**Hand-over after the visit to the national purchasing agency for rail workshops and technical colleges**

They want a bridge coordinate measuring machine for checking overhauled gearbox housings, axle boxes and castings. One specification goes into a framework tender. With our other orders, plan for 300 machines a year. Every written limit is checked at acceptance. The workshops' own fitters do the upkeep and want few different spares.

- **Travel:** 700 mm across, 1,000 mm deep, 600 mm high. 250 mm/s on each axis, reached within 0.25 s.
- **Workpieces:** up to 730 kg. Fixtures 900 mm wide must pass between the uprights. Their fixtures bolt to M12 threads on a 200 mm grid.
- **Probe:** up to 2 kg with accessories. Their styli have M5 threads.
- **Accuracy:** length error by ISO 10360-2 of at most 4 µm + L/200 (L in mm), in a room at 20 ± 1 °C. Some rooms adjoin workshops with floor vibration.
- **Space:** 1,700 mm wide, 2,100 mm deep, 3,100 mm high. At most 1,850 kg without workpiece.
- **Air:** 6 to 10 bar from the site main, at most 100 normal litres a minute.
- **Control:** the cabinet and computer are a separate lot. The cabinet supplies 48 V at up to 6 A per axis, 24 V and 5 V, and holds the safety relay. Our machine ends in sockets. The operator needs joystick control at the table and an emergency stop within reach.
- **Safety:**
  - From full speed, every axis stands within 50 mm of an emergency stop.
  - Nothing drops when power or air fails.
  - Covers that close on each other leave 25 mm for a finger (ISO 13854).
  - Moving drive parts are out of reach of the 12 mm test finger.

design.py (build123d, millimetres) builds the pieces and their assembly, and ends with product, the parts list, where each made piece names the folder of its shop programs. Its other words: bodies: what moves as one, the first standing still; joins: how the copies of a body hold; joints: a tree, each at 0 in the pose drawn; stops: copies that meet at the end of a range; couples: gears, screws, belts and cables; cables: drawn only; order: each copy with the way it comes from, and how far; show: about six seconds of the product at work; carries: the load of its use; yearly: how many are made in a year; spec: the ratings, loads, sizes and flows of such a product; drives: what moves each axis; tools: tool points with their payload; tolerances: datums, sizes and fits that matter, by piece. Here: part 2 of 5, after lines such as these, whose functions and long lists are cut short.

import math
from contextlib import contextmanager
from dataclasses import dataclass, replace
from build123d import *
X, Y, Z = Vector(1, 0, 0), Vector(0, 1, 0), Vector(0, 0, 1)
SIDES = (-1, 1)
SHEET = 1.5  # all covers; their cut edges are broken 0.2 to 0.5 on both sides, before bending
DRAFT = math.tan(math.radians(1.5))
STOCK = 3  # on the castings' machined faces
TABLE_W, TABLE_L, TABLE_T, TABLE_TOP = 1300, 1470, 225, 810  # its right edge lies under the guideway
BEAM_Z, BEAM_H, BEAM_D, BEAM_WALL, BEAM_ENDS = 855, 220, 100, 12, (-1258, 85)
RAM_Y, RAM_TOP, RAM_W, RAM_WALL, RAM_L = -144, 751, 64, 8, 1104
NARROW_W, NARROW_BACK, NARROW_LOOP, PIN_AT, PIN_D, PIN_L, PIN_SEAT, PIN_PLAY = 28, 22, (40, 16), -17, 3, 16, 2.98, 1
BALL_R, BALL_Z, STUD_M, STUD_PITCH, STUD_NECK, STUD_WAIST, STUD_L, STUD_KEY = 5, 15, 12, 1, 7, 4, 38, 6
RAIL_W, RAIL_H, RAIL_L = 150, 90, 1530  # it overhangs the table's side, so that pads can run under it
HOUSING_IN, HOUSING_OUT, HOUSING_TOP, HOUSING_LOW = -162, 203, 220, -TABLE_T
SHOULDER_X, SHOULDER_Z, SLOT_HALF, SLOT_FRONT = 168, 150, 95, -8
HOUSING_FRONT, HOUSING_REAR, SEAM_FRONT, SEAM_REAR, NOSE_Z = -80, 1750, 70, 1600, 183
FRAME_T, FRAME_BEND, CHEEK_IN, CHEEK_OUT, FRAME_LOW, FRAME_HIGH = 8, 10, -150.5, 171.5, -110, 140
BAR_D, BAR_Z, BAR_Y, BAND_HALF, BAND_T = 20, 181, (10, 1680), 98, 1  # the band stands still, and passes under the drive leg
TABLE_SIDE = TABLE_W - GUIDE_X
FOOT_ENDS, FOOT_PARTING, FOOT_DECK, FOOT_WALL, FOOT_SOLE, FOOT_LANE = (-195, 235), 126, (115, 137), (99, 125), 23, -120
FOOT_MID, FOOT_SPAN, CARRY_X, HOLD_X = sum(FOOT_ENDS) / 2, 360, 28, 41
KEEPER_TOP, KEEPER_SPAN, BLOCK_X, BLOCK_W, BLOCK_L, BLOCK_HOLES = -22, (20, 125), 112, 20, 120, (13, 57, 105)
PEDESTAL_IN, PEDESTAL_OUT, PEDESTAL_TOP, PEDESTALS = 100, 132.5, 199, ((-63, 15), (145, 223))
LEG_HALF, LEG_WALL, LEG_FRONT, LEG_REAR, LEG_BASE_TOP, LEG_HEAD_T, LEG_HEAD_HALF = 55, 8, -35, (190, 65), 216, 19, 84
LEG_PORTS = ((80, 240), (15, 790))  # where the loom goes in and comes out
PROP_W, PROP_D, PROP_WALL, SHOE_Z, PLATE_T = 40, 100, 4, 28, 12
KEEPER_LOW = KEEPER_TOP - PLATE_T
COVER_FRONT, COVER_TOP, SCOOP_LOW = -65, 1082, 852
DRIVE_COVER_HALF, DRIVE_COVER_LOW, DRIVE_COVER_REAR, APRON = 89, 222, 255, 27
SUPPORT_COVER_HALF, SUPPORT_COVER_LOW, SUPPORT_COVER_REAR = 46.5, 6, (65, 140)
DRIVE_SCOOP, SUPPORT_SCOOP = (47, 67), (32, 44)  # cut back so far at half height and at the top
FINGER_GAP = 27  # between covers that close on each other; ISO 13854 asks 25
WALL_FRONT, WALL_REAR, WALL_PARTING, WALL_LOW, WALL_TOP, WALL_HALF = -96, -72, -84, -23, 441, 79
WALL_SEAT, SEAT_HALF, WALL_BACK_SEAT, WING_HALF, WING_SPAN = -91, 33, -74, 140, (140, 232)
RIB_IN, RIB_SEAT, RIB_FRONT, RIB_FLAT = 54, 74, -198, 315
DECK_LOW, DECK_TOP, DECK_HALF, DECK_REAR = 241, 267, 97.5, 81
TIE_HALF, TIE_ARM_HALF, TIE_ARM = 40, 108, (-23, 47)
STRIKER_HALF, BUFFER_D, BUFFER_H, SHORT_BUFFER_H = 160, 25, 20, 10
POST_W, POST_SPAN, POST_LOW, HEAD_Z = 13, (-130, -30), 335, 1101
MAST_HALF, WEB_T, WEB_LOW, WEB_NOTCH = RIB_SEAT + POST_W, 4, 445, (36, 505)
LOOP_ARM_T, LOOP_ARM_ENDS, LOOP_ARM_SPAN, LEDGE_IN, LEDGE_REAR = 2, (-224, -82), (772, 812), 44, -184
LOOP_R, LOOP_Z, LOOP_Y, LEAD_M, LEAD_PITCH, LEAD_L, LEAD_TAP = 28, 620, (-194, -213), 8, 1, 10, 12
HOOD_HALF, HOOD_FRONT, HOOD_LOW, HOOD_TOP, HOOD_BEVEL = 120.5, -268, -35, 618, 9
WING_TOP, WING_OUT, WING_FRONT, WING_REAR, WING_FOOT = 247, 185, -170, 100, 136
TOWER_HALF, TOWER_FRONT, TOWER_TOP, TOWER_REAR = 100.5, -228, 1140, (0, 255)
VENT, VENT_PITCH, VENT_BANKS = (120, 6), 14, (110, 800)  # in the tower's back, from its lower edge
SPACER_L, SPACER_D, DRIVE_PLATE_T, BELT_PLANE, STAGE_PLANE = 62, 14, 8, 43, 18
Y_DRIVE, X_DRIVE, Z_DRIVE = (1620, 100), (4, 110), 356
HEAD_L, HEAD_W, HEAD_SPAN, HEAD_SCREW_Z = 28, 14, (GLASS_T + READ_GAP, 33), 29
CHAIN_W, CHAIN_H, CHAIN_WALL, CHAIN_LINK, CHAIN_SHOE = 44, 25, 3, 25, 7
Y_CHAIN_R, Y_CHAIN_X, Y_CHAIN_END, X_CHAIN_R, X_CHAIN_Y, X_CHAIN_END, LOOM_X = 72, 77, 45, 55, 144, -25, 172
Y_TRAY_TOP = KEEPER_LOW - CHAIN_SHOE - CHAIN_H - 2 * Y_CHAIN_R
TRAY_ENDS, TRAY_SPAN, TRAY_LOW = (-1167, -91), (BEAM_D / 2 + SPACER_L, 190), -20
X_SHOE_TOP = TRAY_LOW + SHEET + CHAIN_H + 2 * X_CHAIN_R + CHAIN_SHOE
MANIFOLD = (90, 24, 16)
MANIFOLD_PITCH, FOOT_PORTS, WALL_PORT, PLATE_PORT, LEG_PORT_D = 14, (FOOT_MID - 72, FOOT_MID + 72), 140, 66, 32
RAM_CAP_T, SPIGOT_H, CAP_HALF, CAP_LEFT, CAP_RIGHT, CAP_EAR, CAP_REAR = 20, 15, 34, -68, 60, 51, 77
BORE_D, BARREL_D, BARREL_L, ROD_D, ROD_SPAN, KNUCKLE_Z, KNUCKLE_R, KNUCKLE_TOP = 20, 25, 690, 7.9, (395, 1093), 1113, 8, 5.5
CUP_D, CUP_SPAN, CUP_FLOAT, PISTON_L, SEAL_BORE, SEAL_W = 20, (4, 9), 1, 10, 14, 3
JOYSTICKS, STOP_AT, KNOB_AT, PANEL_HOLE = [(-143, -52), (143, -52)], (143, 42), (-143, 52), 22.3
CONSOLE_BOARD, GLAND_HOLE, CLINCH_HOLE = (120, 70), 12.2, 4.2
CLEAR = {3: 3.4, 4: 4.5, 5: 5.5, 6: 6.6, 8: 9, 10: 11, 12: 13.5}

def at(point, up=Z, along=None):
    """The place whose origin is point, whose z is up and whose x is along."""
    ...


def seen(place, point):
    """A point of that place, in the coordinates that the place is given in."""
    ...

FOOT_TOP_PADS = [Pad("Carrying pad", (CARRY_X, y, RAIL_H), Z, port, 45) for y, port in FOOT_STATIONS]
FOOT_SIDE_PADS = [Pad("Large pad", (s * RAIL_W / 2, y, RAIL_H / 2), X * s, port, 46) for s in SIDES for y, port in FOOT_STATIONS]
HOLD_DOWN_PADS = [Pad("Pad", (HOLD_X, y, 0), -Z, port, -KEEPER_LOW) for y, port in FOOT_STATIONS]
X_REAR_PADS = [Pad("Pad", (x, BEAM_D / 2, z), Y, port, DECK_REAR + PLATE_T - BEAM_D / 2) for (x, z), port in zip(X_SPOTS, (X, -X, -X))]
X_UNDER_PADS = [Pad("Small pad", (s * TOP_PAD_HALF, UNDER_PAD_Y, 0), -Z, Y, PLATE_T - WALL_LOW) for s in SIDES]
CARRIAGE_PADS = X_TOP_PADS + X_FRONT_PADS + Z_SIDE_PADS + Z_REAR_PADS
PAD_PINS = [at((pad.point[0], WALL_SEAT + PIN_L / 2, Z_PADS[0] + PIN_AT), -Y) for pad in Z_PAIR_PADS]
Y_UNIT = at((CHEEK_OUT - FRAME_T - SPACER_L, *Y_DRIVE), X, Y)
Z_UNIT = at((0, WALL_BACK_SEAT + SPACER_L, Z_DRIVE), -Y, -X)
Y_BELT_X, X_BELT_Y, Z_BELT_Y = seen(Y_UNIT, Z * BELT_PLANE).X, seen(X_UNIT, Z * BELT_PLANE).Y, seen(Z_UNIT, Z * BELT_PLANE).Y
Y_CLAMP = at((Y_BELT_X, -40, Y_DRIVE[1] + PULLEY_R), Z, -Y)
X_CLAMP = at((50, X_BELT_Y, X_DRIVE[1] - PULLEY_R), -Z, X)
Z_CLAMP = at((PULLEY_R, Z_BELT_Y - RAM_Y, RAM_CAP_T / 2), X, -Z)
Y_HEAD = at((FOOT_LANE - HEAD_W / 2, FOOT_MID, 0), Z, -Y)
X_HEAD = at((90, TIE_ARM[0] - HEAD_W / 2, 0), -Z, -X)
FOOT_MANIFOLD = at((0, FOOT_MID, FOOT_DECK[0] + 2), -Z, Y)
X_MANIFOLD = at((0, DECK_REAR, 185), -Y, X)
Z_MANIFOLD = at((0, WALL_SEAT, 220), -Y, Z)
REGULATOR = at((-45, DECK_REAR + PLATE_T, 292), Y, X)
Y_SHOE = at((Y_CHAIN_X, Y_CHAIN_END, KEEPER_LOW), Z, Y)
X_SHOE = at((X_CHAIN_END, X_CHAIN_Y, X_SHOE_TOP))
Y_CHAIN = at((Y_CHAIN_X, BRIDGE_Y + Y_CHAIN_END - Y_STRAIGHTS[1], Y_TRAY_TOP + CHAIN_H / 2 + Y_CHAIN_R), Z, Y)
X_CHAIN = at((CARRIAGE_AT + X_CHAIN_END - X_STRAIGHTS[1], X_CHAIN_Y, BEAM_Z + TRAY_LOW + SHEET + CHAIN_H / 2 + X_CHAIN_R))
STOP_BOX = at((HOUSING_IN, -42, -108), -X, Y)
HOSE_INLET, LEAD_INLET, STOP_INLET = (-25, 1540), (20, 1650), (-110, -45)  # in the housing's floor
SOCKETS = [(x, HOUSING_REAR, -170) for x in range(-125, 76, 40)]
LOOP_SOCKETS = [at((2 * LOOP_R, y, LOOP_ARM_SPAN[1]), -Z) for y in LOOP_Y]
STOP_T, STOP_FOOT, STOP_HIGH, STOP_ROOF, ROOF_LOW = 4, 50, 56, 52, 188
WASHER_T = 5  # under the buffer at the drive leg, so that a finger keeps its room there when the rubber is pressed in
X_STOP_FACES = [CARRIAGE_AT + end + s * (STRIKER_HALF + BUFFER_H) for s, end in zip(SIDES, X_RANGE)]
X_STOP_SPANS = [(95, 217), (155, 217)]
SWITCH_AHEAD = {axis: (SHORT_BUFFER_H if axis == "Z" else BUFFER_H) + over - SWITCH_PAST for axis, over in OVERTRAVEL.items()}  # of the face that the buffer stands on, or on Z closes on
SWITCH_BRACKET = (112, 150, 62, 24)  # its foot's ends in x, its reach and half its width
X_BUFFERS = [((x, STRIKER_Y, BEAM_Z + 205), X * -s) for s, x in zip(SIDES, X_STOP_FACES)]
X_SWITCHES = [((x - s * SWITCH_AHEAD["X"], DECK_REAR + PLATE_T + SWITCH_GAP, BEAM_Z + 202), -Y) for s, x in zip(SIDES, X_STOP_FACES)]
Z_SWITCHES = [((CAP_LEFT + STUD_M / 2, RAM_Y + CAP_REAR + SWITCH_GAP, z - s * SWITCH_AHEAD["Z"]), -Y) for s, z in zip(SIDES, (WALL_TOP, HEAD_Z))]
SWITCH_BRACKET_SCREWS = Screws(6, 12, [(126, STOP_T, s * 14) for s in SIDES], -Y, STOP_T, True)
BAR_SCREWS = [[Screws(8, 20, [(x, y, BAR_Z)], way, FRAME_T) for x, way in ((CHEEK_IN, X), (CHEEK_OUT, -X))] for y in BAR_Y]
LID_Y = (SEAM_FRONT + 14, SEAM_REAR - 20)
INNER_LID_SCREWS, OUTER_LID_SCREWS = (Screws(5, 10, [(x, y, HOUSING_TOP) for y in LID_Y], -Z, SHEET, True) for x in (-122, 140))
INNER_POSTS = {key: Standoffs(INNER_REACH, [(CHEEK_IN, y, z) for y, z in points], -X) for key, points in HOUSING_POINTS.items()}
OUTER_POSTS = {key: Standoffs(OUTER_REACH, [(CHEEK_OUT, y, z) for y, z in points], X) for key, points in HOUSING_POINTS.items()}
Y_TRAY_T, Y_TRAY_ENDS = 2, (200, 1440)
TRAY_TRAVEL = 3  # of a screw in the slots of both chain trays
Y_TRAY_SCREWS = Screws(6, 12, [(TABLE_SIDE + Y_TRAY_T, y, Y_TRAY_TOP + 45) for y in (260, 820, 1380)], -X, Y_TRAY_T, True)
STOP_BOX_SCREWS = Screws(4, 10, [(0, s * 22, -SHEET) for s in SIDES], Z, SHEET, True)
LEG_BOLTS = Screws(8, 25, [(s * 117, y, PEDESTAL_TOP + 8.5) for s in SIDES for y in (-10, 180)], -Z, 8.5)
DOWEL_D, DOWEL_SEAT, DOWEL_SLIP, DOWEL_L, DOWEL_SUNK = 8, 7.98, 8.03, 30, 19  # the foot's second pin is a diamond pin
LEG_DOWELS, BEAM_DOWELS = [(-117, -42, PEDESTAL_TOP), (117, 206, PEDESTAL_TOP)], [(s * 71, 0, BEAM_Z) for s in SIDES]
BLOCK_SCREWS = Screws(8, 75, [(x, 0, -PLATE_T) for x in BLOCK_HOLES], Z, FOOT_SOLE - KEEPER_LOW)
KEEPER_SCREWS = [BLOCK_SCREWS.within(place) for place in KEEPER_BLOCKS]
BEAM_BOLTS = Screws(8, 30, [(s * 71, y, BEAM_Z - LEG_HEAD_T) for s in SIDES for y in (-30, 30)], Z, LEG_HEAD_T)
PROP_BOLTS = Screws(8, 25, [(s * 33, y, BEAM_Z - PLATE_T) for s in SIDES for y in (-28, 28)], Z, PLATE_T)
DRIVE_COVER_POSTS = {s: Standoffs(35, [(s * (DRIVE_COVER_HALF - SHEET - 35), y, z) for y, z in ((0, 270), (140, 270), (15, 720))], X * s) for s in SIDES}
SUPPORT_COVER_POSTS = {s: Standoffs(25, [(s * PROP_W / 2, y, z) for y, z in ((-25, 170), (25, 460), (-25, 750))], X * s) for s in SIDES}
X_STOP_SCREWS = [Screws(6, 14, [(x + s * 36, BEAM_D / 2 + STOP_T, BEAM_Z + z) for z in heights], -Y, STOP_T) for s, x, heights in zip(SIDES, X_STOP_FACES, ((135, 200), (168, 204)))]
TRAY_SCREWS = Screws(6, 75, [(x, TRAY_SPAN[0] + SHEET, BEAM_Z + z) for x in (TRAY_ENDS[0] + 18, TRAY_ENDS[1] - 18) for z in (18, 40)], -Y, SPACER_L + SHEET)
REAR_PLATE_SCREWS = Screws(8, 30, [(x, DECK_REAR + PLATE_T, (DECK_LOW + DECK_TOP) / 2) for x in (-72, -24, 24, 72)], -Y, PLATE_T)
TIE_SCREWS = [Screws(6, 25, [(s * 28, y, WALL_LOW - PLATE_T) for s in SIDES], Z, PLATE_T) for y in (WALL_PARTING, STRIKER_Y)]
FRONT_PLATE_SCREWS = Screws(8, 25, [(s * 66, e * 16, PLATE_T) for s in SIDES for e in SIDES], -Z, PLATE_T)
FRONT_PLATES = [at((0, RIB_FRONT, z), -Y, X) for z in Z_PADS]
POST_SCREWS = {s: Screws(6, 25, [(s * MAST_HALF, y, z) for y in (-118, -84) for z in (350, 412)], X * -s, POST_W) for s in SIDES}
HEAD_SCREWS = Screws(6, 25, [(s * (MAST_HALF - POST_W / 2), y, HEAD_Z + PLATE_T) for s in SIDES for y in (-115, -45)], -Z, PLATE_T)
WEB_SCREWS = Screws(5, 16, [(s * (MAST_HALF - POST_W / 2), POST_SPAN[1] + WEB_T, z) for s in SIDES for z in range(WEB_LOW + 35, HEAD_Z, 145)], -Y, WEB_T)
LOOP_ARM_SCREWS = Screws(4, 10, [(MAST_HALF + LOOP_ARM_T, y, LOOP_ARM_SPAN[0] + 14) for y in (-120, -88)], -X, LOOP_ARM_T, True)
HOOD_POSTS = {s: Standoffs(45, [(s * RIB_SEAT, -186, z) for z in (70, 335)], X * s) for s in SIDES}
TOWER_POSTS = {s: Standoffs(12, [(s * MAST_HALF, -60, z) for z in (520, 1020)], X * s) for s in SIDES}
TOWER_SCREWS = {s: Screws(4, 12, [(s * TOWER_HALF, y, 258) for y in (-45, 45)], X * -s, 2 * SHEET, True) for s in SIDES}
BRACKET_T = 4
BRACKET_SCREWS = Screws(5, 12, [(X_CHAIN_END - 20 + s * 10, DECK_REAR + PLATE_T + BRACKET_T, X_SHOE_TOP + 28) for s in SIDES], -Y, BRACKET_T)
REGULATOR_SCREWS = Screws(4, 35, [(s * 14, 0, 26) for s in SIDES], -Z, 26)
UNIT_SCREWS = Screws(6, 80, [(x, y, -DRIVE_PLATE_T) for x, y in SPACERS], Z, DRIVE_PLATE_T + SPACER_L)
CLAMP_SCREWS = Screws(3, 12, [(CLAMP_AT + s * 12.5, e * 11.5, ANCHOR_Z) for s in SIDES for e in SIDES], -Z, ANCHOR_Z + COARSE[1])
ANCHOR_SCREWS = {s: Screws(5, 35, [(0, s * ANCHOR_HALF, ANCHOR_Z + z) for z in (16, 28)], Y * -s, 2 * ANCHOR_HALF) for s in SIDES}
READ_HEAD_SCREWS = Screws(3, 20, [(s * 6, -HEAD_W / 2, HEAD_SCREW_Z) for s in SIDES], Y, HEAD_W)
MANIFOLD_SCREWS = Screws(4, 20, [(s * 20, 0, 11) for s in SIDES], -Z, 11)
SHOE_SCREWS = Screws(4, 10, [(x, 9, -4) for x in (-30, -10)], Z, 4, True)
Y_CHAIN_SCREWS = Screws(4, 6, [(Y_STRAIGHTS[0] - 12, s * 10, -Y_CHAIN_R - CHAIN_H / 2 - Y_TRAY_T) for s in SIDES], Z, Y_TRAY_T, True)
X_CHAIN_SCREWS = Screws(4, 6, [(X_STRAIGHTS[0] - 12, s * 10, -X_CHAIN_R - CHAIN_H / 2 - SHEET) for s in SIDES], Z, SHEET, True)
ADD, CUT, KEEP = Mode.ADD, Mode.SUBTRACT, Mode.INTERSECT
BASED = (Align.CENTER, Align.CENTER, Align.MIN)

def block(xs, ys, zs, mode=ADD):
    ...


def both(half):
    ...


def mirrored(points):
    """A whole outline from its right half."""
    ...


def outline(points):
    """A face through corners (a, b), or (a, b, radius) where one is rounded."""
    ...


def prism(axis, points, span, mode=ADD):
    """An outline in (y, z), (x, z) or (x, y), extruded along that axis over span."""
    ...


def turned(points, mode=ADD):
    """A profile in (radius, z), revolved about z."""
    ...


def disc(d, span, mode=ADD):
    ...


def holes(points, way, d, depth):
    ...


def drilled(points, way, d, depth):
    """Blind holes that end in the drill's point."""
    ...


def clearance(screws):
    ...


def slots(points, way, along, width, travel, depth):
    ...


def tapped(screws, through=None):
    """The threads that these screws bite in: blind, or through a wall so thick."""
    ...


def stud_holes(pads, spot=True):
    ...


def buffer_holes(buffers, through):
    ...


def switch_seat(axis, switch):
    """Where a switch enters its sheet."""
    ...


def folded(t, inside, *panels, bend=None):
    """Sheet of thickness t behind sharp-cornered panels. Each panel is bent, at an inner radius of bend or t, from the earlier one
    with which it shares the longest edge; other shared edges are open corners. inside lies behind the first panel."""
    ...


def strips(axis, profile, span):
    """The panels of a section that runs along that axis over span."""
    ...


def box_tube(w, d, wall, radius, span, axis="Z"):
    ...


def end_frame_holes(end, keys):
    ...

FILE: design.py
def make_front_frame():
    y, rear, knee, top = -FRAME_T, LID_Y[0] + 14, SEAM_FRONT + 1, HOUSING_TOP - SHEET
    neck = top - FRAME_T - FRAME_BEND - 2
    plate = [(x, y, z) for x, z in ((CHEEK_IN, FRAME_LOW), (CHEEK_OUT, FRAME_LOW), (CHEEK_OUT, 2), (CHEEK_OUT, FRAME_HIGH), (CHEEK_IN, FRAME_HIGH), (CHEEK_IN, 2))]
    cheek = lambda x: [(x, a, b) for a, b in ((y, 2), (rear, 2), (rear, top), (knee, top), (knee, neck), (y, neck), (y, FRAME_HIGH))]
    with BuildPart() as frame:
        folded(FRAME_T, Y, plate, cheek(CHEEK_IN), cheek(CHEEK_OUT), *(strips("Y", [(x, top), (x - s * 42, top)], (knee, rear))[0] for s, x in zip(SIDES, (CHEEK_IN, CHEEK_OUT))), bend=FRAME_BEND)
        for s, x, screws in zip(SIDES, (CHEEK_IN, CHEEK_OUT), BAR_SCREWS[0]):
            block((x, x - s * FRAME_T), (BAR_Y[0] - 14, FRAME_BEND), (FRAME_HIGH + 20, neck))
            clearance(screws)
        block((HOUSING_IN + SHEET + 0.3, CHEEK_IN + FRAME_T + FRAME_BEND), (y, 0), (FRAME_LOW, FRAME_LOW + 40))  # backs the cap under the stop box
        end_frame_holes(0, ("cover", "front"))
        holes([(Y_BELT_X, y, Y_DRIVE[1])], Y, CLEAR[8], FRAME_T)
    return frame.part


def make_rear_frame():
    rear, top, shelf = 1700, HOUSING_TOP - SHEET, 55
    plate = [(x, RAIL_L, z) for x, z in ((CHEEK_IN, FRAME_LOW), (CHEEK_OUT, FRAME_LOW), (CHEEK_OUT, shelf), (120, shelf), (120, FRAME_HIGH), (CHEEK_IN, FRAME_HIGH))]
    cheek = lambda x, high: [(x, y, z) for y, z in ((RAIL_L, FRAME_LOW), (rear, FRAME_LOW), (rear, top), (SEAM_REAR, top), (SEAM_REAR - 40, top), (RAIL_L, top), (RAIL_L, high))]
    with BuildPart() as frame:
        folded(FRAME_T, Y * rear, plate, cheek(CHEEK_IN, FRAME_HIGH), cheek(CHEEK_OUT, shelf), *(strips("Y", [(x, top), (x - s * 42, top)], (SEAM_REAR - 40, SEAM_REAR))[0] for s, x in zip(SIDES, (CHEEK_IN, CHEEK_OUT))), bend=FRAME_BEND)
        for screws in BAR_SCREWS[1]:  # the bar slides to stretch the band
            with BuildSketch(Plane(screws.points[0], Y, screws.way)) as slot:
                SlotCenterToCenter(10, CLEAR[screws.m])
            extrude(slot.sketch, FRAME_T, screws.way, mode=CUT)
        end_frame_holes(1, ("cover", "rear"))
        tapped(UNIT_SCREWS.within(Y_UNIT), FRAME_T)
    return frame.part


def make_switch_bracket():
    near, far, reach, half = SWITCH_BRACKET
    with BuildPart() as bracket:
        folded(STOP_T, Y * reach, *strips("Z", [(near, 0), (far, 0), (far, reach)], both(half)))
        clearance(SWITCH_BRACKET_SCREWS)
        holes([(far, SWITCH_AHEAD["Y"], 0)], -X, STUD_M, STOP_T)
    return bracket.part


def make_inner_cover():
    behind = TABLE_L + 2
    wall = [(HOUSING_IN, y, z) for y, z in ((SEAM_FRONT, 2), (behind, 2), (behind, HOUSING_LOW), (SEAM_REAR, HOUSING_LOW), (SEAM_REAR, HOUSING_TOP), (SEAM_FRONT, HOUSING_TOP))]
    with BuildPart() as cover:
        folded(SHEET, X, wall, *strips("Y", [(HOUSING_IN, HOUSING_TOP), (-SLOT_HALF, HOUSING_TOP)], (SEAM_FRONT, SEAM_REAR)))
        clearance(INNER_LID_SCREWS)
        clearance(INNER_POSTS["cover"].screws())
    return cover.part


def make_outer_cover():
    span = (SEAM_FRONT, SEAM_REAR)
    with BuildPart() as cover:
        folded(SHEET, X, *strips("Y", [(HOUSING_OUT, HOUSING_LOW), (HOUSING_OUT, SHOULDER_Z), (SHOULDER_X, HOUSING_TOP), (SLOT_HALF, HOUSING_TOP)], span),
               *strips("Y", [(HOUSING_OUT, HOUSING_LOW), (TABLE_SIDE + 2, HOUSING_LOW)], span))
        clearance(OUTER_LID_SCREWS)
        clearance(OUTER_POSTS["cover"].screws())
    return cover.part


def housing_cap(end, seam, nose, left, floor, slot=()):
    """A box cap from end to seam, whose top falls to nose; its floor reaches to the table."""
    bevel = HOUSING_OUT - (HOUSING_OUT - SHOULDER_X) * (nose - SHOULDER_Z) / (HOUSING_TOP - SHOULDER_Z)
    folded(SHEET, Y * seam,
           [(x, end, z) for x, z in ((HOUSING_IN, HOUSING_LOW), (HOUSING_OUT, HOUSING_LOW), (HOUSING_OUT, SHOULDER_Z), (bevel, nose), (HOUSING_IN, nose))],
           [(HOUSING_IN, end, nose), (bevel, end, nose), (SHOULDER_X, seam, HOUSING_TOP), *slot, (HOUSING_IN, seam, HOUSING_TOP)],
           [(HOUSING_IN, y, z) for y, z in ((end, nose), (end, HOUSING_LOW), *left, (seam, HOUSING_TOP))],
           *strips("Y", [(HOUSING_OUT, HOUSING_LOW), (HOUSING_OUT, SHOULDER_Z)], (end, seam)),
           [(HOUSING_OUT, end, SHOULDER_Z), (HOUSING_OUT, seam, SHOULDER_Z), (SHOULDER_X, seam, HOUSING_TOP), (bevel, end, nose)],
           [(x, y, HOUSING_LOW) for x, y in ((HOUSING_IN, end), (HOUSING_OUT, end), (HOUSING_OUT, seam), *floor)])


def make_front_cap():
    seam = SEAM_FRONT - 1
    low = NOSE_Z + (HOUSING_TOP - NOSE_Z) * (SLOT_FRONT - HOUSING_FRONT) / (seam - HOUSING_FRONT)
    slot = [(SLOT_HALF, seam, HOUSING_TOP), (SLOT_HALF, SLOT_FRONT, low), (-SLOT_HALF, SLOT_FRONT, low), (-SLOT_HALF, seam, HOUSING_TOP)]
    with BuildPart() as cap:
        housing_cap(HOUSING_FRONT, seam, NOSE_Z, [(-2, HOUSING_LOW), (-2, 2), (seam, 2)], [(TABLE_SIDE + 2, seam), (TABLE_SIDE + 2, -2), (HOUSING_IN, -2)], slot)
        holes([(*STOP_INLET, HOUSING_LOW)], Z, GLAND_HOLE, SHEET)
        for screws in (INNER_POSTS["front"].screws(), OUTER_POSTS["front"].screws(), STOP_BOX_SCREWS.within(STOP_BOX)):
            clearance(screws)
    return cap.part


def make_rear_cap():
    seam, behind = SEAM_REAR + 1, TABLE_L + 2
    floor = [(TABLE_SIDE, seam), (TABLE_SIDE, behind), (HOUSING_IN + 5, behind), (HOUSING_IN + 5, seam), (HOUSING_IN, seam)]
    with BuildPart() as cap:
        housing_cap(HOUSING_REAR, seam, HOUSING_TOP - 6, [(seam, HOUSING_LOW)], floor)
        holes([(*inlet, HOUSING_LOW) for inlet in (HOSE_INLET, LEAD_INLET)], Z, GLAND_HOLE, SHEET)
        clearance(INNER_POSTS["rear"].screws())
        clearance(OUTER_POSTS["rear"].screws())
        holes(SOCKETS, -Y, PANEL_HOLE, SHEET)
    return cap.part


BARS = [at((0, y, BAR_Z), X, Y) for y in BAR_Y]


def make_band_bar():
    with BuildPart() as bar:
        disc(BAR_D, (CHEEK_IN + FRAME_T, CHEEK_OUT - FRAME_T))
        for screws in BAR_SCREWS[0]:
            tapped(screws.within(BARS[0].inverse()))
    return bar.part


def make_y_chain_tray():
    low, out = Y_TRAY_TOP - Y_TRAY_T, Y_CHAIN_X + CHAIN_W / 2 + 9
    with BuildPart() as tray:
        wall, floor, lip = strips("Y", [(TABLE_SIDE, low + 60), (TABLE_SIDE, low), (out, low), (out, low + 20)], Y_TRAY_ENDS)
        folded(Y_TRAY_T, Z, floor, wall, lip)
        screws = Y_TRAY_SCREWS
        front, middle, rear = screws.points
        holes([middle], screws.way, CLEAR[screws.m], screws.grip)  # locates the tray; its ends are slotted
        slots([front, rear], screws.way, Y, CLEAR[screws.m], TRAY_TRAVEL, screws.grip)
        clearance(Y_CHAIN_SCREWS.within(Y_CHAIN))
    return tray.part


# Bridge


def drafted_span(span, parting, low, high, radius=4):
    """An outline that is widest at the parting, and narrows from there to low and to high."""
    a, b = span
    down, up = (parting - low) * DRAFT, (high - parting) * DRAFT
    return [(a, parting), (a + down, low, radius), (b - down, low, radius), (b, parting), (b - up, high, radius), (a + up, high, radius)]


def foot_casting():
    """A saddle over the rail, with four pedestals between which the band passes."""
    (inner, outer), (under, over) = FOOT_WALL, FOOT_DECK
    low, top, wide = FOOT_SOLE - STOCK, PEDESTAL_TOP + STOCK, PEDESTAL_OUT + STOCK + 1
    lean = lambda z: abs(z - FOOT_PARTING) * DRAFT
    with BuildPart() as saddle:
        prism("Y", mirrored([(inner, under, 8), (inner + lean(low), low), (outer - lean(low), low), (outer, FOOT_PARTING), (outer - lean(over), over, 4)]), FOOT_ENDS)
        prism("X", drafted_span(FOOT_ENDS, FOOT_PARTING, low, over, 3), both(wide), KEEP)
    with BuildPart() as foot:
        add(saddle.part)
        for span in PEDESTALS:
            with BuildPart():
                prism("Y", mirrored([(inner + 10, under), (inner + 10, under - 20), (outer - 4, under - 20), (wide - lean(under), under, 4), (wide, FOOT_PARTING), (wide - lean(top), top),
                                     (PEDESTAL_IN + lean(top), top), (PEDESTAL_IN, over, 6)]), span)
                prism("X", drafted_span(span, FOOT_PARTING, under - 30, top + 10), both(wide + 1), KEEP)
    return foot.part


# Faces that are milled on the castings: the boxes of metal that go.
FOOT_CUTS = {
    "sole": [((s * 95, s * 130), (FOOT_ENDS[0] - 5, FOOT_ENDS[1] + 5), (FOOT_SOLE - 5, FOOT_SOLE)) for s in SIDES],
    "lane": [((FOOT_LANE - 5, FOOT_LANE), (FOOT_ENDS[0] - 5, FOOT_ENDS[1] + 5), (FOOT_SOLE - 5, HEAD_SPAN[1] + 1))],
    "tops": [((s * 98, s * 140), (a - 5, b + 5), (PEDESTAL_TOP, PEDESTAL_TOP + 5)) for s in SIDES for a, b in PEDESTALS],
    **{s: [((s * PEDESTAL_OUT, s * (PEDESTAL_OUT + 5)), (a - 5, b + 5), (100, PEDESTAL_TOP + 5)) for a, b in PEDESTALS] for s in SIDES}}
MANIFOLD_SEAT = (MANIFOLD[0] + 30, 36)
# Holes by which the castings are screwed down for milling
FOOT_TIES = [(s * 45, FOOT_MID + e * 100, FOOT_DECK[1]) for s in SIDES for e in SIDES]
LEG_TIES = [(LEG_HALF, y, z) for y, z in ((-10, 320), (140, 320), (-10, 500), (100, 500), (-10, 760), (48, 760))]
WALL_TIES, RIB_TIES = [(s * x, WALL_REAR, z) for s in SIDES for x, z in ((40, 100), (105, 218), (40, 330))], [(WALL_HALF, y, z) for y in (-120, -175) for z in (110, 280)]
TIE_HOLE = 6.5


def make_foot():
    with BuildPart() as foot:
        add(foot_casting())
        for cuts in FOOT_CUTS.values():
            for cut in cuts:
                block(*cut, CUT)
        with BuildSketch(Plane(FOOT_MANIFOLD)):
            SlotOverall(*MANIFOLD_SEAT)
        extrude(amount=5, mode=CUT)
        stud_holes(FOOT_TOP_PADS + FOOT_SIDE_PADS)
        for screws in (LEG_BOLTS, ANCHOR_SCREWS[1].within(Y_CLAMP), READ_HEAD_SCREWS.within(Y_HEAD), *KEEPER_SCREWS):
            tapped(screws)
        tapped(MANIFOLD_SCREWS.within(FOOT_MANIFOLD), 20)
        drilled(LEG_DOWELS, -Z, DOWEL_SEAT, DOWEL_SUNK + 2)
        holes([(0, y, FOOT_DECK[1]) for y in FOOT_PORTS], -Z, 20, FOOT_DECK[1] - FOOT_DECK[0])  # air in and out
        holes(FOOT_TIES, -Z, TIE_HOLE, FOOT_DECK[1] - FOOT_DECK[0])
    return foot.part


def make_keeper():
    """Reaches under the rail, where its two pads hold the bridge down with 620 N each; its outer edge trips the limit switches."""
    (inner, outer), (front, rear) = KEEPER_SPAN, FOOT_ENDS
    with BuildPart() as keeper:
        prism("Z", [(inner, front, 10), (outer, front, 2), (outer, rear, 2), (inner, rear, 10)], (KEEPER_LOW, KEEPER_TOP))
        stud_holes(HOLD_DOWN_PADS, False)
        for screws in KEEPER_SCREWS:
            clearance(screws)
        tapped(SHOE_SCREWS.within(Y_SHOE), PLATE_T)
    return keeper.part


def make_keeper_block():
    with BuildPart() as spacer:
        block((0, BLOCK_L), both(BLOCK_W / 2), (0, FOOT_SOLE - KEEPER_TOP))
        clearance(BLOCK_SCREWS)
    return spacer.part


def leg_section(z, inset):
    """The drive leg's outside at that height, or its core, which is inset."""
    rear = LEG_REAR[0] + (LEG_REAR[1] - LEG_REAR[0]) * (z - LEG_BASE_TOP) / (BEAM_Z - LEG_HEAD_T - LEG_BASE_TOP)
    half, front, rear, radius = LEG_HALF - inset, LEG_FRONT + inset, rear - inset, 13 - inset
    return outline(mirrored([(0, front), (half, front + half * DRAFT, radius), (half, rear - half * DRAFT, radius), (0, rear)])).moved(Pos(0, 0, z))


def leg_core(past):
    with BuildPart() as core:
        loft([leg_section(z, LEG_WALL) for z in (PEDESTAL_TOP - past, BEAM_Z + past)], ruled=True)
    return core.part


def leg_flange(plan, low, high):
    """A flange of that plan, given by its right half, that is thickest at the parting."""
    half = max(p[0] for p in plan) + 1
    with BuildPart() as flange:
        prism("Z", mirrored(plan), (low - 10, high + 10))
        prism("Y", mirrored([(0, low - half * DRAFT), (half, low), (half, high), (0, high + half * DRAFT)]), (-100, 300), KEEP)
    return flange.part


def leg_casting():
    """The outside of the hollow drive leg; it parts at x = 0."""
    (front, near), (far, rear) = PEDESTALS
    wide, slant = PEDESTAL_OUT + 2, PEDESTAL_OUT * DRAFT
    with BuildPart() as leg:
        loft([leg_section(z, 0) for z in (LEG_BASE_TOP - 5, BEAM_Z - 5)], ruled=True)
        add(leg_flange([(0, front + 6 - slant), (wide, front + 6, 6), (wide, near, 6), (LEG_HALF + 5, near + 10, 12), (LEG_HALF + 5, far - 10, 12), (wide, far, 6), (wide, rear, 6), (0, rear + slant)], PEDESTAL_TOP - 1.5, LEG_BASE_TOP + 1.5))
        add(leg_flange([(0, -52), (LEG_HEAD_HALF, -50, 6), (LEG_HEAD_HALF, 70, 6), (0, 72)], BEAM_Z - LEG_HEAD_T - 1.5, BEAM_Z + 1.5))
        column = leg.faces().filter_by(lambda face: face.bounding_box().size.Z > BEAM_Z / 2)
        fillet(column.edges().filter_by(lambda edge: edge.bounding_box().size.Z < LEG_HEAD_T), 3)
    return leg.part


LEG_CUTS = {s: [((s * 97, s * 140), (-75, 235), (PEDESTAL_TOP - 10, PEDESTAL_TOP)), ((s * 90, s * 140), (-75, 235), (LEG_BASE_TOP, LEG_BASE_TOP + 10)),
                ((s * 107, s * 140), (-75, 235), (PEDESTAL_TOP + LEG_BOLTS.grip, LEG_BASE_TOP + 1)),
                ((s * 60, s * 90), (-60, 80), (BEAM_Z - LEG_HEAD_T - 10, BEAM_Z - LEG_HEAD_T)), ((s * -1, s * 90), (-60, 80), (BEAM_Z, BEAM_Z + 10)),
                ((s * PEDESTAL_OUT, s * 141), (-75, 235), (PEDESTAL_TOP - 10, LEG_BASE_TOP + 10))] for s in SIDES}


def make_drive_leg():
    with BuildPart() as leg:
        add(leg_casting())
        add(leg_core(10), mode=CUT)
        for s in SIDES:
            for cut in LEG_CUTS[s]:
                block(*cut, CUT)
            holes(DRIVE_COVER_POSTS[s].points, X * s, 12, 5)
            tapped(DRIVE_COVER_POSTS[s].studs(), LEG_WALL)
        holes(LEG_TIES, -X, TIE_HOLE, 2 * LEG_HALF)
        clearance(LEG_BOLTS)
        clearance(BEAM_BOLTS)
        holes(LEG_DOWELS, Z, DOWEL_SLIP, LEG_BASE_TOP - PEDESTAL_TOP)
        holes(BEAM_DOWELS, -Z, DOWEL_SEAT, LEG_HEAD_T)
        holes([(LEG_HALF + 10, y, z) for y, z in LEG_PORTS], -X, LEG_PORT_D, LEG_WALL + 12)
    return leg.part


PROP_SPAN = (SHOE_Z + PLATE_T, BEAM_Z - PLATE_T)


def make_support_tube():
    with BuildPart() as tube:
        box_tube(PROP_W, PROP_D, PROP_WALL, PROP_WALL, PROP_SPAN)
        for s in SIDES:
            tapped(SUPPORT_COVER_POSTS[s].studs(), PROP_WALL)
        holes([(PROP_W / 2, 10, 85)], -X, 25, PROP_WALL)  # for the key and the hose
    return tube.part


def make_support_head():
    with BuildPart() as head:
        prism("Z", mirrored([(43, -58, 6), (43, 58, 6)]), (0, PLATE_T))
        clearance(PROP_BOLTS.within(Pos(0, 0, -PROP_SPAN[1])))
        disc(16, (0, PLATE_T), CUT)
    return head.part


def make_support_shoe():
    with BuildPart() as shoe:
        prism("Z", mirrored([(26, -56, 6), (26, 56, 6)]), (0, PLATE_T))
        disc(STUD_M, (0, PLATE_T), CUT)
    return shoe.part


def leg_shell(out, half, low, rear, scoop, posts, apron=0):
    """Outer side, front and lid of a leg; beside the beam the front is scooped out for the carriage's wing."""
    side, inner, lid = out * half, -out * half, out * (scoop[1] - half)
    hem = [(side - 4 * out, COVER_FRONT, z) for z in (low, low - apron)] if apron else []
    front = [(side, COVER_FRONT, low), *hem, (inner, COVER_FRONT, low - apron), (inner, COVER_FRONT, COVER_TOP), (lid, COVER_FRONT, COVER_TOP), (side, COVER_FRONT, COVER_TOP)]
    top = [(x, y, COVER_TOP) for x, y in ((side, COVER_FRONT), (side, rear[1]), (inner, rear[1]), (inner, WING_REAR + FINGER_GAP), (lid, WING_REAR + FINGER_GAP), (lid, COVER_FRONT))]
    folded(SHEET, (0, 0, 0), [(side, y, z) for y, z in ((COVER_FRONT, low), (rear[0], low), (rear[1], COVER_TOP), (COVER_FRONT, COVER_TOP))], front, top)
    corners = [(inner, SCOOP_LOW), (out * (scoop[0] - half), (SCOOP_LOW + COVER_TOP) / 2), (lid, COVER_TOP), (inner, COVER_TOP)]
    points = [Vector(x, COVER_FRONT, z) for x, z in corners]
    extrude(Face(Wire([Edge.make_three_point_arc(*points[:3]), Edge.make_line(points[2], points[3]), Edge.make_line(points[3], points[0])])), SHEET, dir=Y, mode=CUT)
    clearance(posts[out].screws())


def leg_back(out, half, low, rear, window, posts):
    """Inner side and back of a leg; the side is open where beam, belt and loom pass."""
    inner, edge, front, top = -out * half, out * (half - 2 * SHEET), COVER_FRONT + SHEET + 0.3, COVER_TOP - 2 * SHEET
    folded(SHEET, (0, 0, 0), [(inner, y, z) for y, z in ((front, low), (rear[0], low), (rear[1], top), (window[1], top), (window[0], SCOOP_LOW), (front, SCOOP_LOW))],
           [(inner, rear[0], low), (edge, rear[0], low), (edge, rear[1], top), (inner, rear[1], top)])
    clearance(posts[-out].screws())


def make_drive_leg_cover():
    with BuildPart() as cover:
        leg_shell(1, DRIVE_COVER_HALF, DRIVE_COVER_LOW, (DRIVE_COVER_REAR,) * 2, DRIVE_SCOOP, DRIVE_COVER_POSTS, APRON)
    return cover.part


def make_drive_leg_back():
    with BuildPart() as cover:
        leg_back(1, DRIVE_COVER_HALF, DRIVE_COVER_LOW, (DRIVE_COVER_REAR,) * 2, (TRAY_SPAN[1],) * 2, DRIVE_COVER_POSTS)
    return cover.part


def make_support_leg_cover():
    with BuildPart() as cover:
        leg_shell(-1, SUPPORT_COVER_HALF, SUPPORT_COVER_LOW, SUPPORT_COVER_REAR, SUPPORT_SCOOP, SUPPORT_COVER_POSTS)
    return cover.part


def make_support_leg_back():
    with BuildPart() as cover:
        leg_back(-1, SUPPORT_COVER_HALF, SUPPORT_COVER_LOW, SUPPORT_COVER_REAR, (WING_REAR, WING_REAR + FINGER_GAP), SUPPORT_COVER_POSTS)
    return cover.part


X_STOPS = [Pos(x, BEAM_D / 2, BEAM_Z) * Rot(0, 90 - 90 * s, 0) for s, x in zip(SIDES, X_STOP_FACES)]


def x_stop(end):
    """A foot on the beam's back, an upright for the buffer, and a roof that reaches behind the carriage's rear plate for the switch."""
    own, s, (low, high) = X_STOPS[end].inverse(), SIDES[end], X_STOP_SPANS[end]
    upright = [(0, y, s * z) for y, z in ((0, low), (STOP_HIGH, low), (STOP_HIGH, ROOF_LOW), (STOP_HIGH, high), (0, high))]
    folded(STOP_T, X, upright, *strips("Z", [(0, 0), (STOP_FOOT, 0)], (s * low, s * high)), *strips("Z", [(0, STOP_HIGH), (-STOP_ROOF, STOP_HIGH)], (s * ROOF_LOW, s * high)))
    clearance(X_STOP_SCREWS[end].within(own))
    buffer_holes([(seen(own, X_BUFFERS[end][0]), -X)], STOP_T)
    holes([seen(own, switch_seat("X", X_SWITCHES[end]))], Y, STUD_M, STOP_T)


def make_idler_stop():
    with BuildPart() as stop:
        x_stop(0)
        holes([(0, X_BELT_Y - BEAM_D / 2, -X_DRIVE[1])], X, CLEAR[8], STOP_T)
    return stop.part


def make_drive_stop():
    with BuildPart() as stop:
        x_stop(1)
    return stop.part


def make_buffer_washer():
    with BuildPart() as washer:
        disc(BUFFER_D, (0, WASHER_T))
        chamfer(washer.edges().filter_by(GeomType.CIRCLE), 0.5)
        disc(CLEAR[6], (0, WASHER_T), CUT)
    return washer.part


BEAM_COVER = Pos(sum(TRAY_ENDS) / 2, 0, BEAM_Z)


def make_beam_cover():
    """Carries the X chain and hides belt and pads from behind."""
    (near, far), half, own = TRAY_SPAN, (TRAY_ENDS[1] - TRAY_ENDS[0]) / 2, BEAM_COVER.inverse()
    with BuildPart() as cover:
        lip, floor, wall = strips("X", [(near, 52), (near, TRAY_LOW), (far, TRAY_LOW), (far, BEAM_H + 2)], both(half))
        folded(SHEET, Z, floor, lip, wall)
        screws = TRAY_SCREWS.within(own)
        holes([p for p in screws.points if p.X > 0], screws.way, CLEAR[screws.m], screws.grip)  # locate it at the drive leg; the far end is slotted
        slots([p for p in screws.points if p.X < 0], screws.way, X, CLEAR[screws.m], TRAY_TRAVEL, screws.grip)
        holes(screws.points, Y, 13, far - near)  # for the driver
        clearance(X_CHAIN_SCREWS.within(own * X_CHAIN))
    return cover.part


# Carriage


def carriage_casting():
    """A wall before the beam, a deck over it, and two ribs beside the ram; it parts in the middle of the wall."""
    low, front, rear, wide = WALL_LOW - STOCK - 2, RIB_FRONT - STOCK, DECK_REAR + STOCK, DECK_HALF + 6
    plan = mirrored([(WALL_HALF, low, 4), (WALL_HALF, 50, 20), (WING_HALF, WING_SPAN[0], 20), (WING_HALF, WING_SPAN[1], 12), (wide + 1, WING_SPAN[1], 4), (wide + 1, DECK_TOP + 5, 4), (WALL_HALF, 300, 10), (WALL_HALF, WALL_TOP, 4)])
    middle = outline(plan).moved(Location(Plane.XZ.offset(-WALL_PARTING)))
    rib, deck = (WALL_FRONT - front) * DRAFT, (rear - WALL_REAR) * DRAFT
    with BuildPart() as carriage:
        for way in (Y, -Y):
            extrude(middle, WALL_REAR - WALL_PARTING, dir=way, taper=1.5)
        for s in SIDES:
            with BuildPart():
                section = [(RIB_IN - 8, WALL_FRONT + 2), (RIB_IN - 8, WALL_FRONT), (RIB_IN, WALL_FRONT, 6), (RIB_IN + rib, front), (WALL_HALF - 0.5 - rib, front), (WALL_HALF - 0.5, WALL_FRONT + 2)]
                prism("Z", [(s * p[0], *p[1:]) for p in section], (low, WALL_TOP))
                prism("X", [(WALL_FRONT + 2, low + 1.5), (front, low + 1.5 + rib / 1.5), (front, WALL_TOP - 4 - rib), (WALL_FRONT + 2, WALL_TOP - 4)], both(WALL_HALF), KEEP)
            cove = [(-2, 1), (-2, -6), (-0.8, -6), (-0.5, 0, 4), (5, 0), (5, 1)]
            prism("Z", [(s * (WALL_HALF + p[0]), WALL_FRONT + p[1], *p[2:]) for p in cove], (62, 290))
        with BuildPart():
            prism("X", [(WALL_REAR - 2, DECK_LOW - 6), (WALL_REAR, DECK_LOW - 6), (WALL_REAR, DECK_LOW, 4), (rear, DECK_LOW + deck), (rear, DECK_TOP - deck), (WALL_REAR, DECK_TOP, 3), (WALL_REAR, DECK_TOP + 4), (WALL_REAR - 2, DECK_TOP + 4)], both(wide))
            prism("Z", mirrored([(wide, WALL_REAR - 2), (wide - deck, rear)]), (0, WALL_TOP), KEEP)
    return carriage.part


CARRIAGE_CUTS = {
    "front": [((s * 52, s * 82), (RIB_FRONT - 5, RIB_FRONT), (-35, 450)) for s in SIDES] + [(both(SEAT_HALF), (WALL_FRONT - 2, WALL_SEAT), (-35, 450))],
    "rear": [(both(106), (DECK_REAR, DECK_REAR + 5), (238, 270))],
    "sole": [(both(84), (RIB_FRONT - 5, WALL_REAR + 2), (WALL_LOW - 6, WALL_LOW))],
    **{s: [((s * DECK_HALF, s * 108), (-100, DECK_REAR + 5), (WING_SPAN[1] + 2, 290)), ((s * RIB_SEAT, s * 84), (RIB_FRONT - 5, WALL_REAR + 8), (RIB_FLAT, 450))] for s in SIDES}}


def make_carriage():
    with BuildPart() as carriage:
        add(carriage_casting())
        for cuts in CARRIAGE_CUTS.values():
            for cut in cuts:
                block(*cut, CUT)
        stud_holes(CARRIAGE_PADS)
        unit = UNIT_SCREWS.within(Z_UNIT)
        holes(unit.mouths(), Y, SPACER_D + 2, 5)
        for screws in (unit, REAR_PLATE_SCREWS, TIE_SCREWS[0], *(FRONT_PLATE_SCREWS.within(place) for place in FRONT_PLATES), MANIFOLD_SCREWS.within(Z_MANIFOLD)):
            tapped(screws)
        drilled([place.position - Y * PIN_L / 2 for place in PAD_PINS], Y, PIN_SEAT, PIN_L / 2 + 2)
        for s in SIDES:
            holes(HOOD_POSTS[s].points, X * s, 12, 5)
            tapped(HOOD_POSTS[s].studs(), WALL_HALF - RIB_IN)
            tapped(POST_SCREWS[s])
            holes([p for p in POST_SCREWS[s].mouths() if p.Y < WALL_FRONT], X * -s, POST_SCREWS[s].m, RIB_SEAT - RIB_IN)  # those in a rib run through
            tapped(TOWER_SCREWS[s])
        holes([(0, WALL_SEAT, WALL_PORT)], Y, 16, WALL_REAR - WALL_SEAT)  # air to the ram's pads
        holes(WALL_TIES, -Y, TIE_HOLE, WALL_REAR - WALL_FRONT)
        holes(RIB_TIES, -X, TIE_HOLE, 2 * WALL_HALF)
    return carriage.part

def make_rear_plate():
    with BuildPart() as plate:
        prism("Y", mirrored([(64, WALL_LOW, 6), (64, WING_SPAN[0], 12), (STRIKER_HALF, WING_SPAN[0], 6), (STRIKER_HALF, 225, 6), (92, 225, 10), (92, 315, 10)]), (DECK_REAR, DECK_REAR + PLATE_T))
        stud_holes(X_REAR_PADS, False)
        clearance(REAR_PLATE_SCREWS)
        tapped(TIE_SCREWS[1])
        for screws in (ANCHOR_SCREWS[1].within(X_CLAMP), MANIFOLD_SCREWS.within(X_MANIFOLD), BRACKET_SCREWS, REGULATOR_SCREWS.within(REGULATOR)):
            tapped(screws, PLATE_T)
        holes([(s * PLATE_PORT, DECK_REAR, X_MANIFOLD.position.Z) for s in SIDES], Y, 20, PLATE_T)  # hoses
    return plate.part


def make_tie():
    """Closes the carriage under the beam. The pads in its arms hold the carriage down with 430 N each, and one arm carries the X read head."""
    front, rear = TIE_ARM
    with BuildPart() as tie:
        prism("Z", mirrored([(TIE_HALF, WALL_FRONT, 6), (TIE_HALF, front, 7), (TIE_ARM_HALF, front, 2), (TIE_ARM_HALF, rear, 10), (TIE_HALF, rear, 7), (TIE_HALF, DECK_REAR + PLATE_T, 6)]), (WALL_LOW - PLATE_T, WALL_LOW))
        stud_holes(X_UNDER_PADS, False)
        for screws in TIE_SCREWS:
            clearance(screws)
        tapped(READ_HEAD_SCREWS.within(X_HEAD))
    return tie.part


def make_front_plate():
    with BuildPart() as plate:
        prism("Z", mirrored([(77, -27, 6), (77, 27, 6)]), (0, PLATE_T))
        clearance(FRONT_PLATE_SCREWS)
        disc(STUD_M, (0, PLATE_T), CUT)
    return plate.part


TOWER_POST = {s: Pos(s * (MAST_HALF - POST_W / 2), sum(POST_SPAN) / 2, POST_LOW) for s in SIDES}


def make_tower_post():
    """Milled flat on both sides: the face that bears on the carriage also carries the Z scale."""
    own = TOWER_POST[-1].inverse()
    with BuildPart() as post:
        Box(POST_W, POST_SPAN[1] - POST_SPAN[0], HEAD_Z - POST_LOW, align=BASED)
        clearance(POST_SCREWS[-1].within(own))
        tapped(HEAD_SCREWS.within(own))
        tapped(WEB_SCREWS.within(own))
        tapped(TOWER_POSTS[-1].studs().within(own), POST_W)
        tapped(LOOP_ARM_SCREWS.within(TOWER_POST[1].inverse()), POST_W)
        holes(CLAMP_SCREWS.within(TOWER_POST[1].inverse() * Pos(0, RAM_Y, RAM_TOP) * Z_CLAMP).points, X, CLEAR[8], MAST_HALF)  # for the belt clamp's key
        holes([seen(own, (-MAST_HALF, WALL_PARTING, RAM_TOP - SHORT_BUFFER_H - 5))], X, CLEAR[8], POST_W)  # for the 8 mm rod that catches the ram while a Z belt is off
    return post.part


def make_tower_web():
    """Joins the posts into a channel, and carries the Z limit switches; the reduction belt runs in its notch."""
    half, high = WEB_NOTCH
    with BuildPart() as web:
        prism("Y", mirrored([(half, high, 10), (half, WEB_LOW, 4), (MAST_HALF, WEB_LOW, 4), (MAST_HALF, HEAD_Z, 4)]), (POST_SPAN[1], POST_SPAN[1] + WEB_T))
        clearance(WEB_SCREWS)
        holes([switch_seat("Z", switch) for switch in Z_SWITCHES], Y, STUD_M, WEB_T)
    return web.part


def make_loop_arm():
    """The leads from the base end in two sockets on its ledge; from there two loops hang to the ram."""
    (front, rear), (low, high) = LOOP_ARM_ENDS, LOOP_ARM_SPAN
    with BuildPart() as arm:
        side = [(MAST_HALF, y, z) for y, z in ((front, low), (rear, low), (rear, high), (LEDGE_REAR, high), (front, high))]
        folded(LOOP_ARM_T, X * TOWER_HALF, side, *strips("Y", [(MAST_HALF, high), (LEDGE_IN, high)], (front, LEDGE_REAR)))
        clearance(LOOP_ARM_SCREWS)
        holes([place.position for place in LOOP_SOCKETS], Z, LEAD_M + 0.2, LOOP_ARM_T)
    return arm.part


TOWER_HEAD = Pos(0, RAM_Y, HEAD_Z)


def make_tower_head():
    own, (front, rear) = TOWER_HEAD.inverse(), (y - RAM_Y for y in POST_SPAN)
    with BuildPart() as head:
        prism("Z", mirrored([(8, -18, 10), (30, front, 10), (MAST_HALF, front, 4), (MAST_HALF, rear, 4)]), (0, PLATE_T))
        clearance(HEAD_SCREWS.within(own))
        holes([(0, Z_BELT_Y - RAM_Y, 0)], Z, CLEAR[8], PLATE_T)
        disc(CUP_D + 2 * CUP_FLOAT, (CUP_SPAN[0], PLATE_T), CUT)
        disc(CLEAR[12], (0, PLATE_T), CUT)
    return head.part


CUP_BORE, CUP_APEX = 10.4, KNUCKLE_Z - HEAD_Z - KNUCKLE_R * math.sqrt(2)  # of the cone in which the knuckle tilts


def make_knuckle_cup():
    """Floats in the tower's head, so that the rod finds the ram's axis by itself."""
    r, bore, (low, high) = CUP_D / 2, CUP_BORE / 2, CUP_SPAN
    with BuildPart() as cup:
        turned([(bore, low), (r - 0.5, low), (r, low + 0.5), (r, high - 0.5), (r - 0.5, high), (high - CUP_APEX, high), (bore, CUP_APEX + bore)])
    return cup.part


def make_chain_bracket():
    y, span = DECK_REAR + PLATE_T, (X_CHAIN_END - 42, X_CHAIN_END + 2)
    with BuildPart() as bracket:
        folded(BRACKET_T, Z * 300, *strips("X", [(X_CHAIN_Y + CHAIN_W / 2, X_SHOE_TOP), (y, X_SHOE_TOP), (y, X_SHOE_TOP + 38)], span))
        clearance(BRACKET_SCREWS)
        tapped(SHOE_SCREWS.within(X_SHOE), BRACKET_T)
    return bracket.part


def wing_edge(z):
    """How far forward the slanted face of a wing meets the hood at that height."""
    return -BEAM_D / 2 - 3 + (WING_FRONT + BEAM_D / 2 + 3) * (wing_tip(z) - HOOD_HALF) / (WING_OUT - HOOD_HALF)


def wing_tip(z):
    return WING_FOOT + (WING_OUT - WING_FOOT) * (z - HOOD_LOW) / (WING_TOP - HOOD_LOW)


def make_hood():
    """The cover in front of the ram's bearings."""
    near, flat, back = HOOD_FRONT + HOOD_BEVEL, HOOD_HALF - HOOD_BEVEL, WING_FRONT + 4
    side = lambda s: [(s * HOOD_HALF, y, z) for y, z in ((near, HOOD_LOW), (wing_edge(HOOD_LOW) + 4, HOOD_LOW), (back, WING_TOP), (back, HOOD_TOP), (near, HOOD_TOP))]
    bevel = lambda s: strips("Z", [(s * flat, HOOD_FRONT), (s * HOOD_HALF, near)], (HOOD_LOW, HOOD_TOP))[0]
    lid = [(x, y, HOOD_TOP) for x, y in mirrored([(flat, HOOD_FRONT), (flat, near + 1), (HOOD_HALF - 2, near + 1), (HOOD_HALF - 2, back), (TOWER_HALF + 1, back), (TOWER_HALF + 1, TOWER_FRONT - 1)])]
    with BuildPart() as hood:
        folded(SHEET, Y, *strips("Z", [(-flat, HOOD_FRONT), (flat, HOOD_FRONT)], (HOOD_LOW, HOOD_TOP)), bevel(-1), bevel(1), side(-1), side(1), lid,
               *strips("X", [(HOOD_FRONT, HOOD_LOW), (RAM_Y - RAM_W / 2 - 6, HOOD_LOW)], both(flat)))
        for s in SIDES:
            clearance(HOOD_POSTS[s].screws())
    return hood.part


def make_right_wing():
    near, beam, rear, inner = HOOD_HALF + SHEET, -BEAM_D / 2 - 3, WING_REAR, DECK_HALF + SHEET
    front = lambda z: (near, wing_edge(z) + (near - HOOD_HALF) * (beam - WING_FRONT) / (WING_OUT - HOOD_HALF), z)
    top = [front(WING_TOP), *((x, y, WING_TOP) for x, y in ((WING_OUT, beam), (WING_OUT, beam + 5), (WING_OUT, rear), (inner, rear), (inner, WING_FRONT + 7), (near, WING_FRONT + 7)))]
    with BuildPart() as wing:
        folded(SHEET, -Z, top, [front(WING_TOP), (WING_OUT, beam, WING_TOP), (WING_FOOT, beam, HOOD_LOW), front(HOOD_LOW)],
               *strips("Y", [(WING_OUT, WING_TOP), (WING_OUT - 4, BEAM_H + 4)], (beam + 5, rear)), *strips("Y", [(inner, WING_TOP), (inner, WING_TOP + 22)], (WING_FRONT + 7, rear)))
        clearance(TOWER_SCREWS[1])
    return wing.part


def make_left_wing():
    with BuildPart() as wing:
        add(make_right_wing())
        mirror(about=Plane.YZ, mode=Mode.REPLACE)
    return wing.part


TOWER_LOW, TOWER_KNEE = WING_TOP + 2, HOOD_TOP - 15


def tower_side(s, top):
    return [(s * TOWER_HALF, y, z) for y, z in ((TOWER_FRONT, top), (TOWER_FRONT, TOWER_KNEE), (WING_FRONT - 5, TOWER_KNEE - 55), (WING_FRONT - 5, TOWER_LOW), (TOWER_REAR[1], TOWER_LOW), (TOWER_REAR[0], top))]


def make_tower_front():
    """Right side, front and lid of the tower."""
    with BuildPart() as tower:
        folded(SHEET, (0, 0, 0), tower_side(1, TOWER_TOP), *strips("Z", [(TOWER_HALF, TOWER_FRONT), (-TOWER_HALF, TOWER_FRONT)], (TOWER_KNEE, TOWER_TOP)),
               *strips("Y", [(TOWER_HALF, TOWER_TOP), (-TOWER_HALF, TOWER_TOP)], (TOWER_FRONT, TOWER_REAR[0])))
        clearance(TOWER_SCREWS[1])
        clearance(TOWER_POSTS[1].screws())
    return tower.part


def make_tower_back():
    """Left side and sloping back of the tower, and the floor of its overhang."""
    top, edge, lip = TOWER_TOP - 2 * SHEET, TOWER_HALF - 2 * SHEET, X_CHAIN_Y + 20
    side = [(x, max(y, TOWER_FRONT + SHEET + 0.3), z) for x, y, z in tower_side(-1, top)]
    side.insert(4, (-TOWER_HALF, lip, TOWER_LOW))
    with BuildPart() as tower:
        folded(SHEET, (0, 0, 0), side, *strips("X", [(TOWER_REAR[0], top), (TOWER_REAR[1], TOWER_LOW), (lip, TOWER_LOW)], (-TOWER_HALF, edge)))
        slope = Vector(0, TOWER_REAR[0] - TOWER_REAR[1], top - TOWER_LOW).normalized()
        with BuildSketch(Plane((0, TOWER_REAR[1], TOWER_LOW), X, X.cross(slope))) as vents:  # the motor's warmth leaves by the upper bank
            with Locations(*((0, along) for along in VENT_BANKS)):
                with GridLocations(0, VENT_PITCH, 1, 8):
                    SlotOverall(*VENT)
        extrude(vents.sketch, SHEET, both=True, mode=CUT)
        clearance(TOWER_SCREWS[-1])
        clearance(TOWER_POSTS[-1].screws())
    return tower.part


# Ram and counterbalance

PROBE_PORT = (-17, -17)
RAM_VENT, RAM_VENT_D = (17, -17), 4.5  # the room under the piston breathes through the ram and its cap
GLAND_SEAT, GLAND_NECK, GLAND_LAND, GLAND_RELIEF, BARREL_LEAD = -SPIGOT_H - 4, 14, 6, 9, 1


def ram_spigot(span):
    half = RAM_W / 2 - RAM_WALL - 0.1
    prism("Z", mirrored([(half, -half, 5), (half, half, 5)]), span)
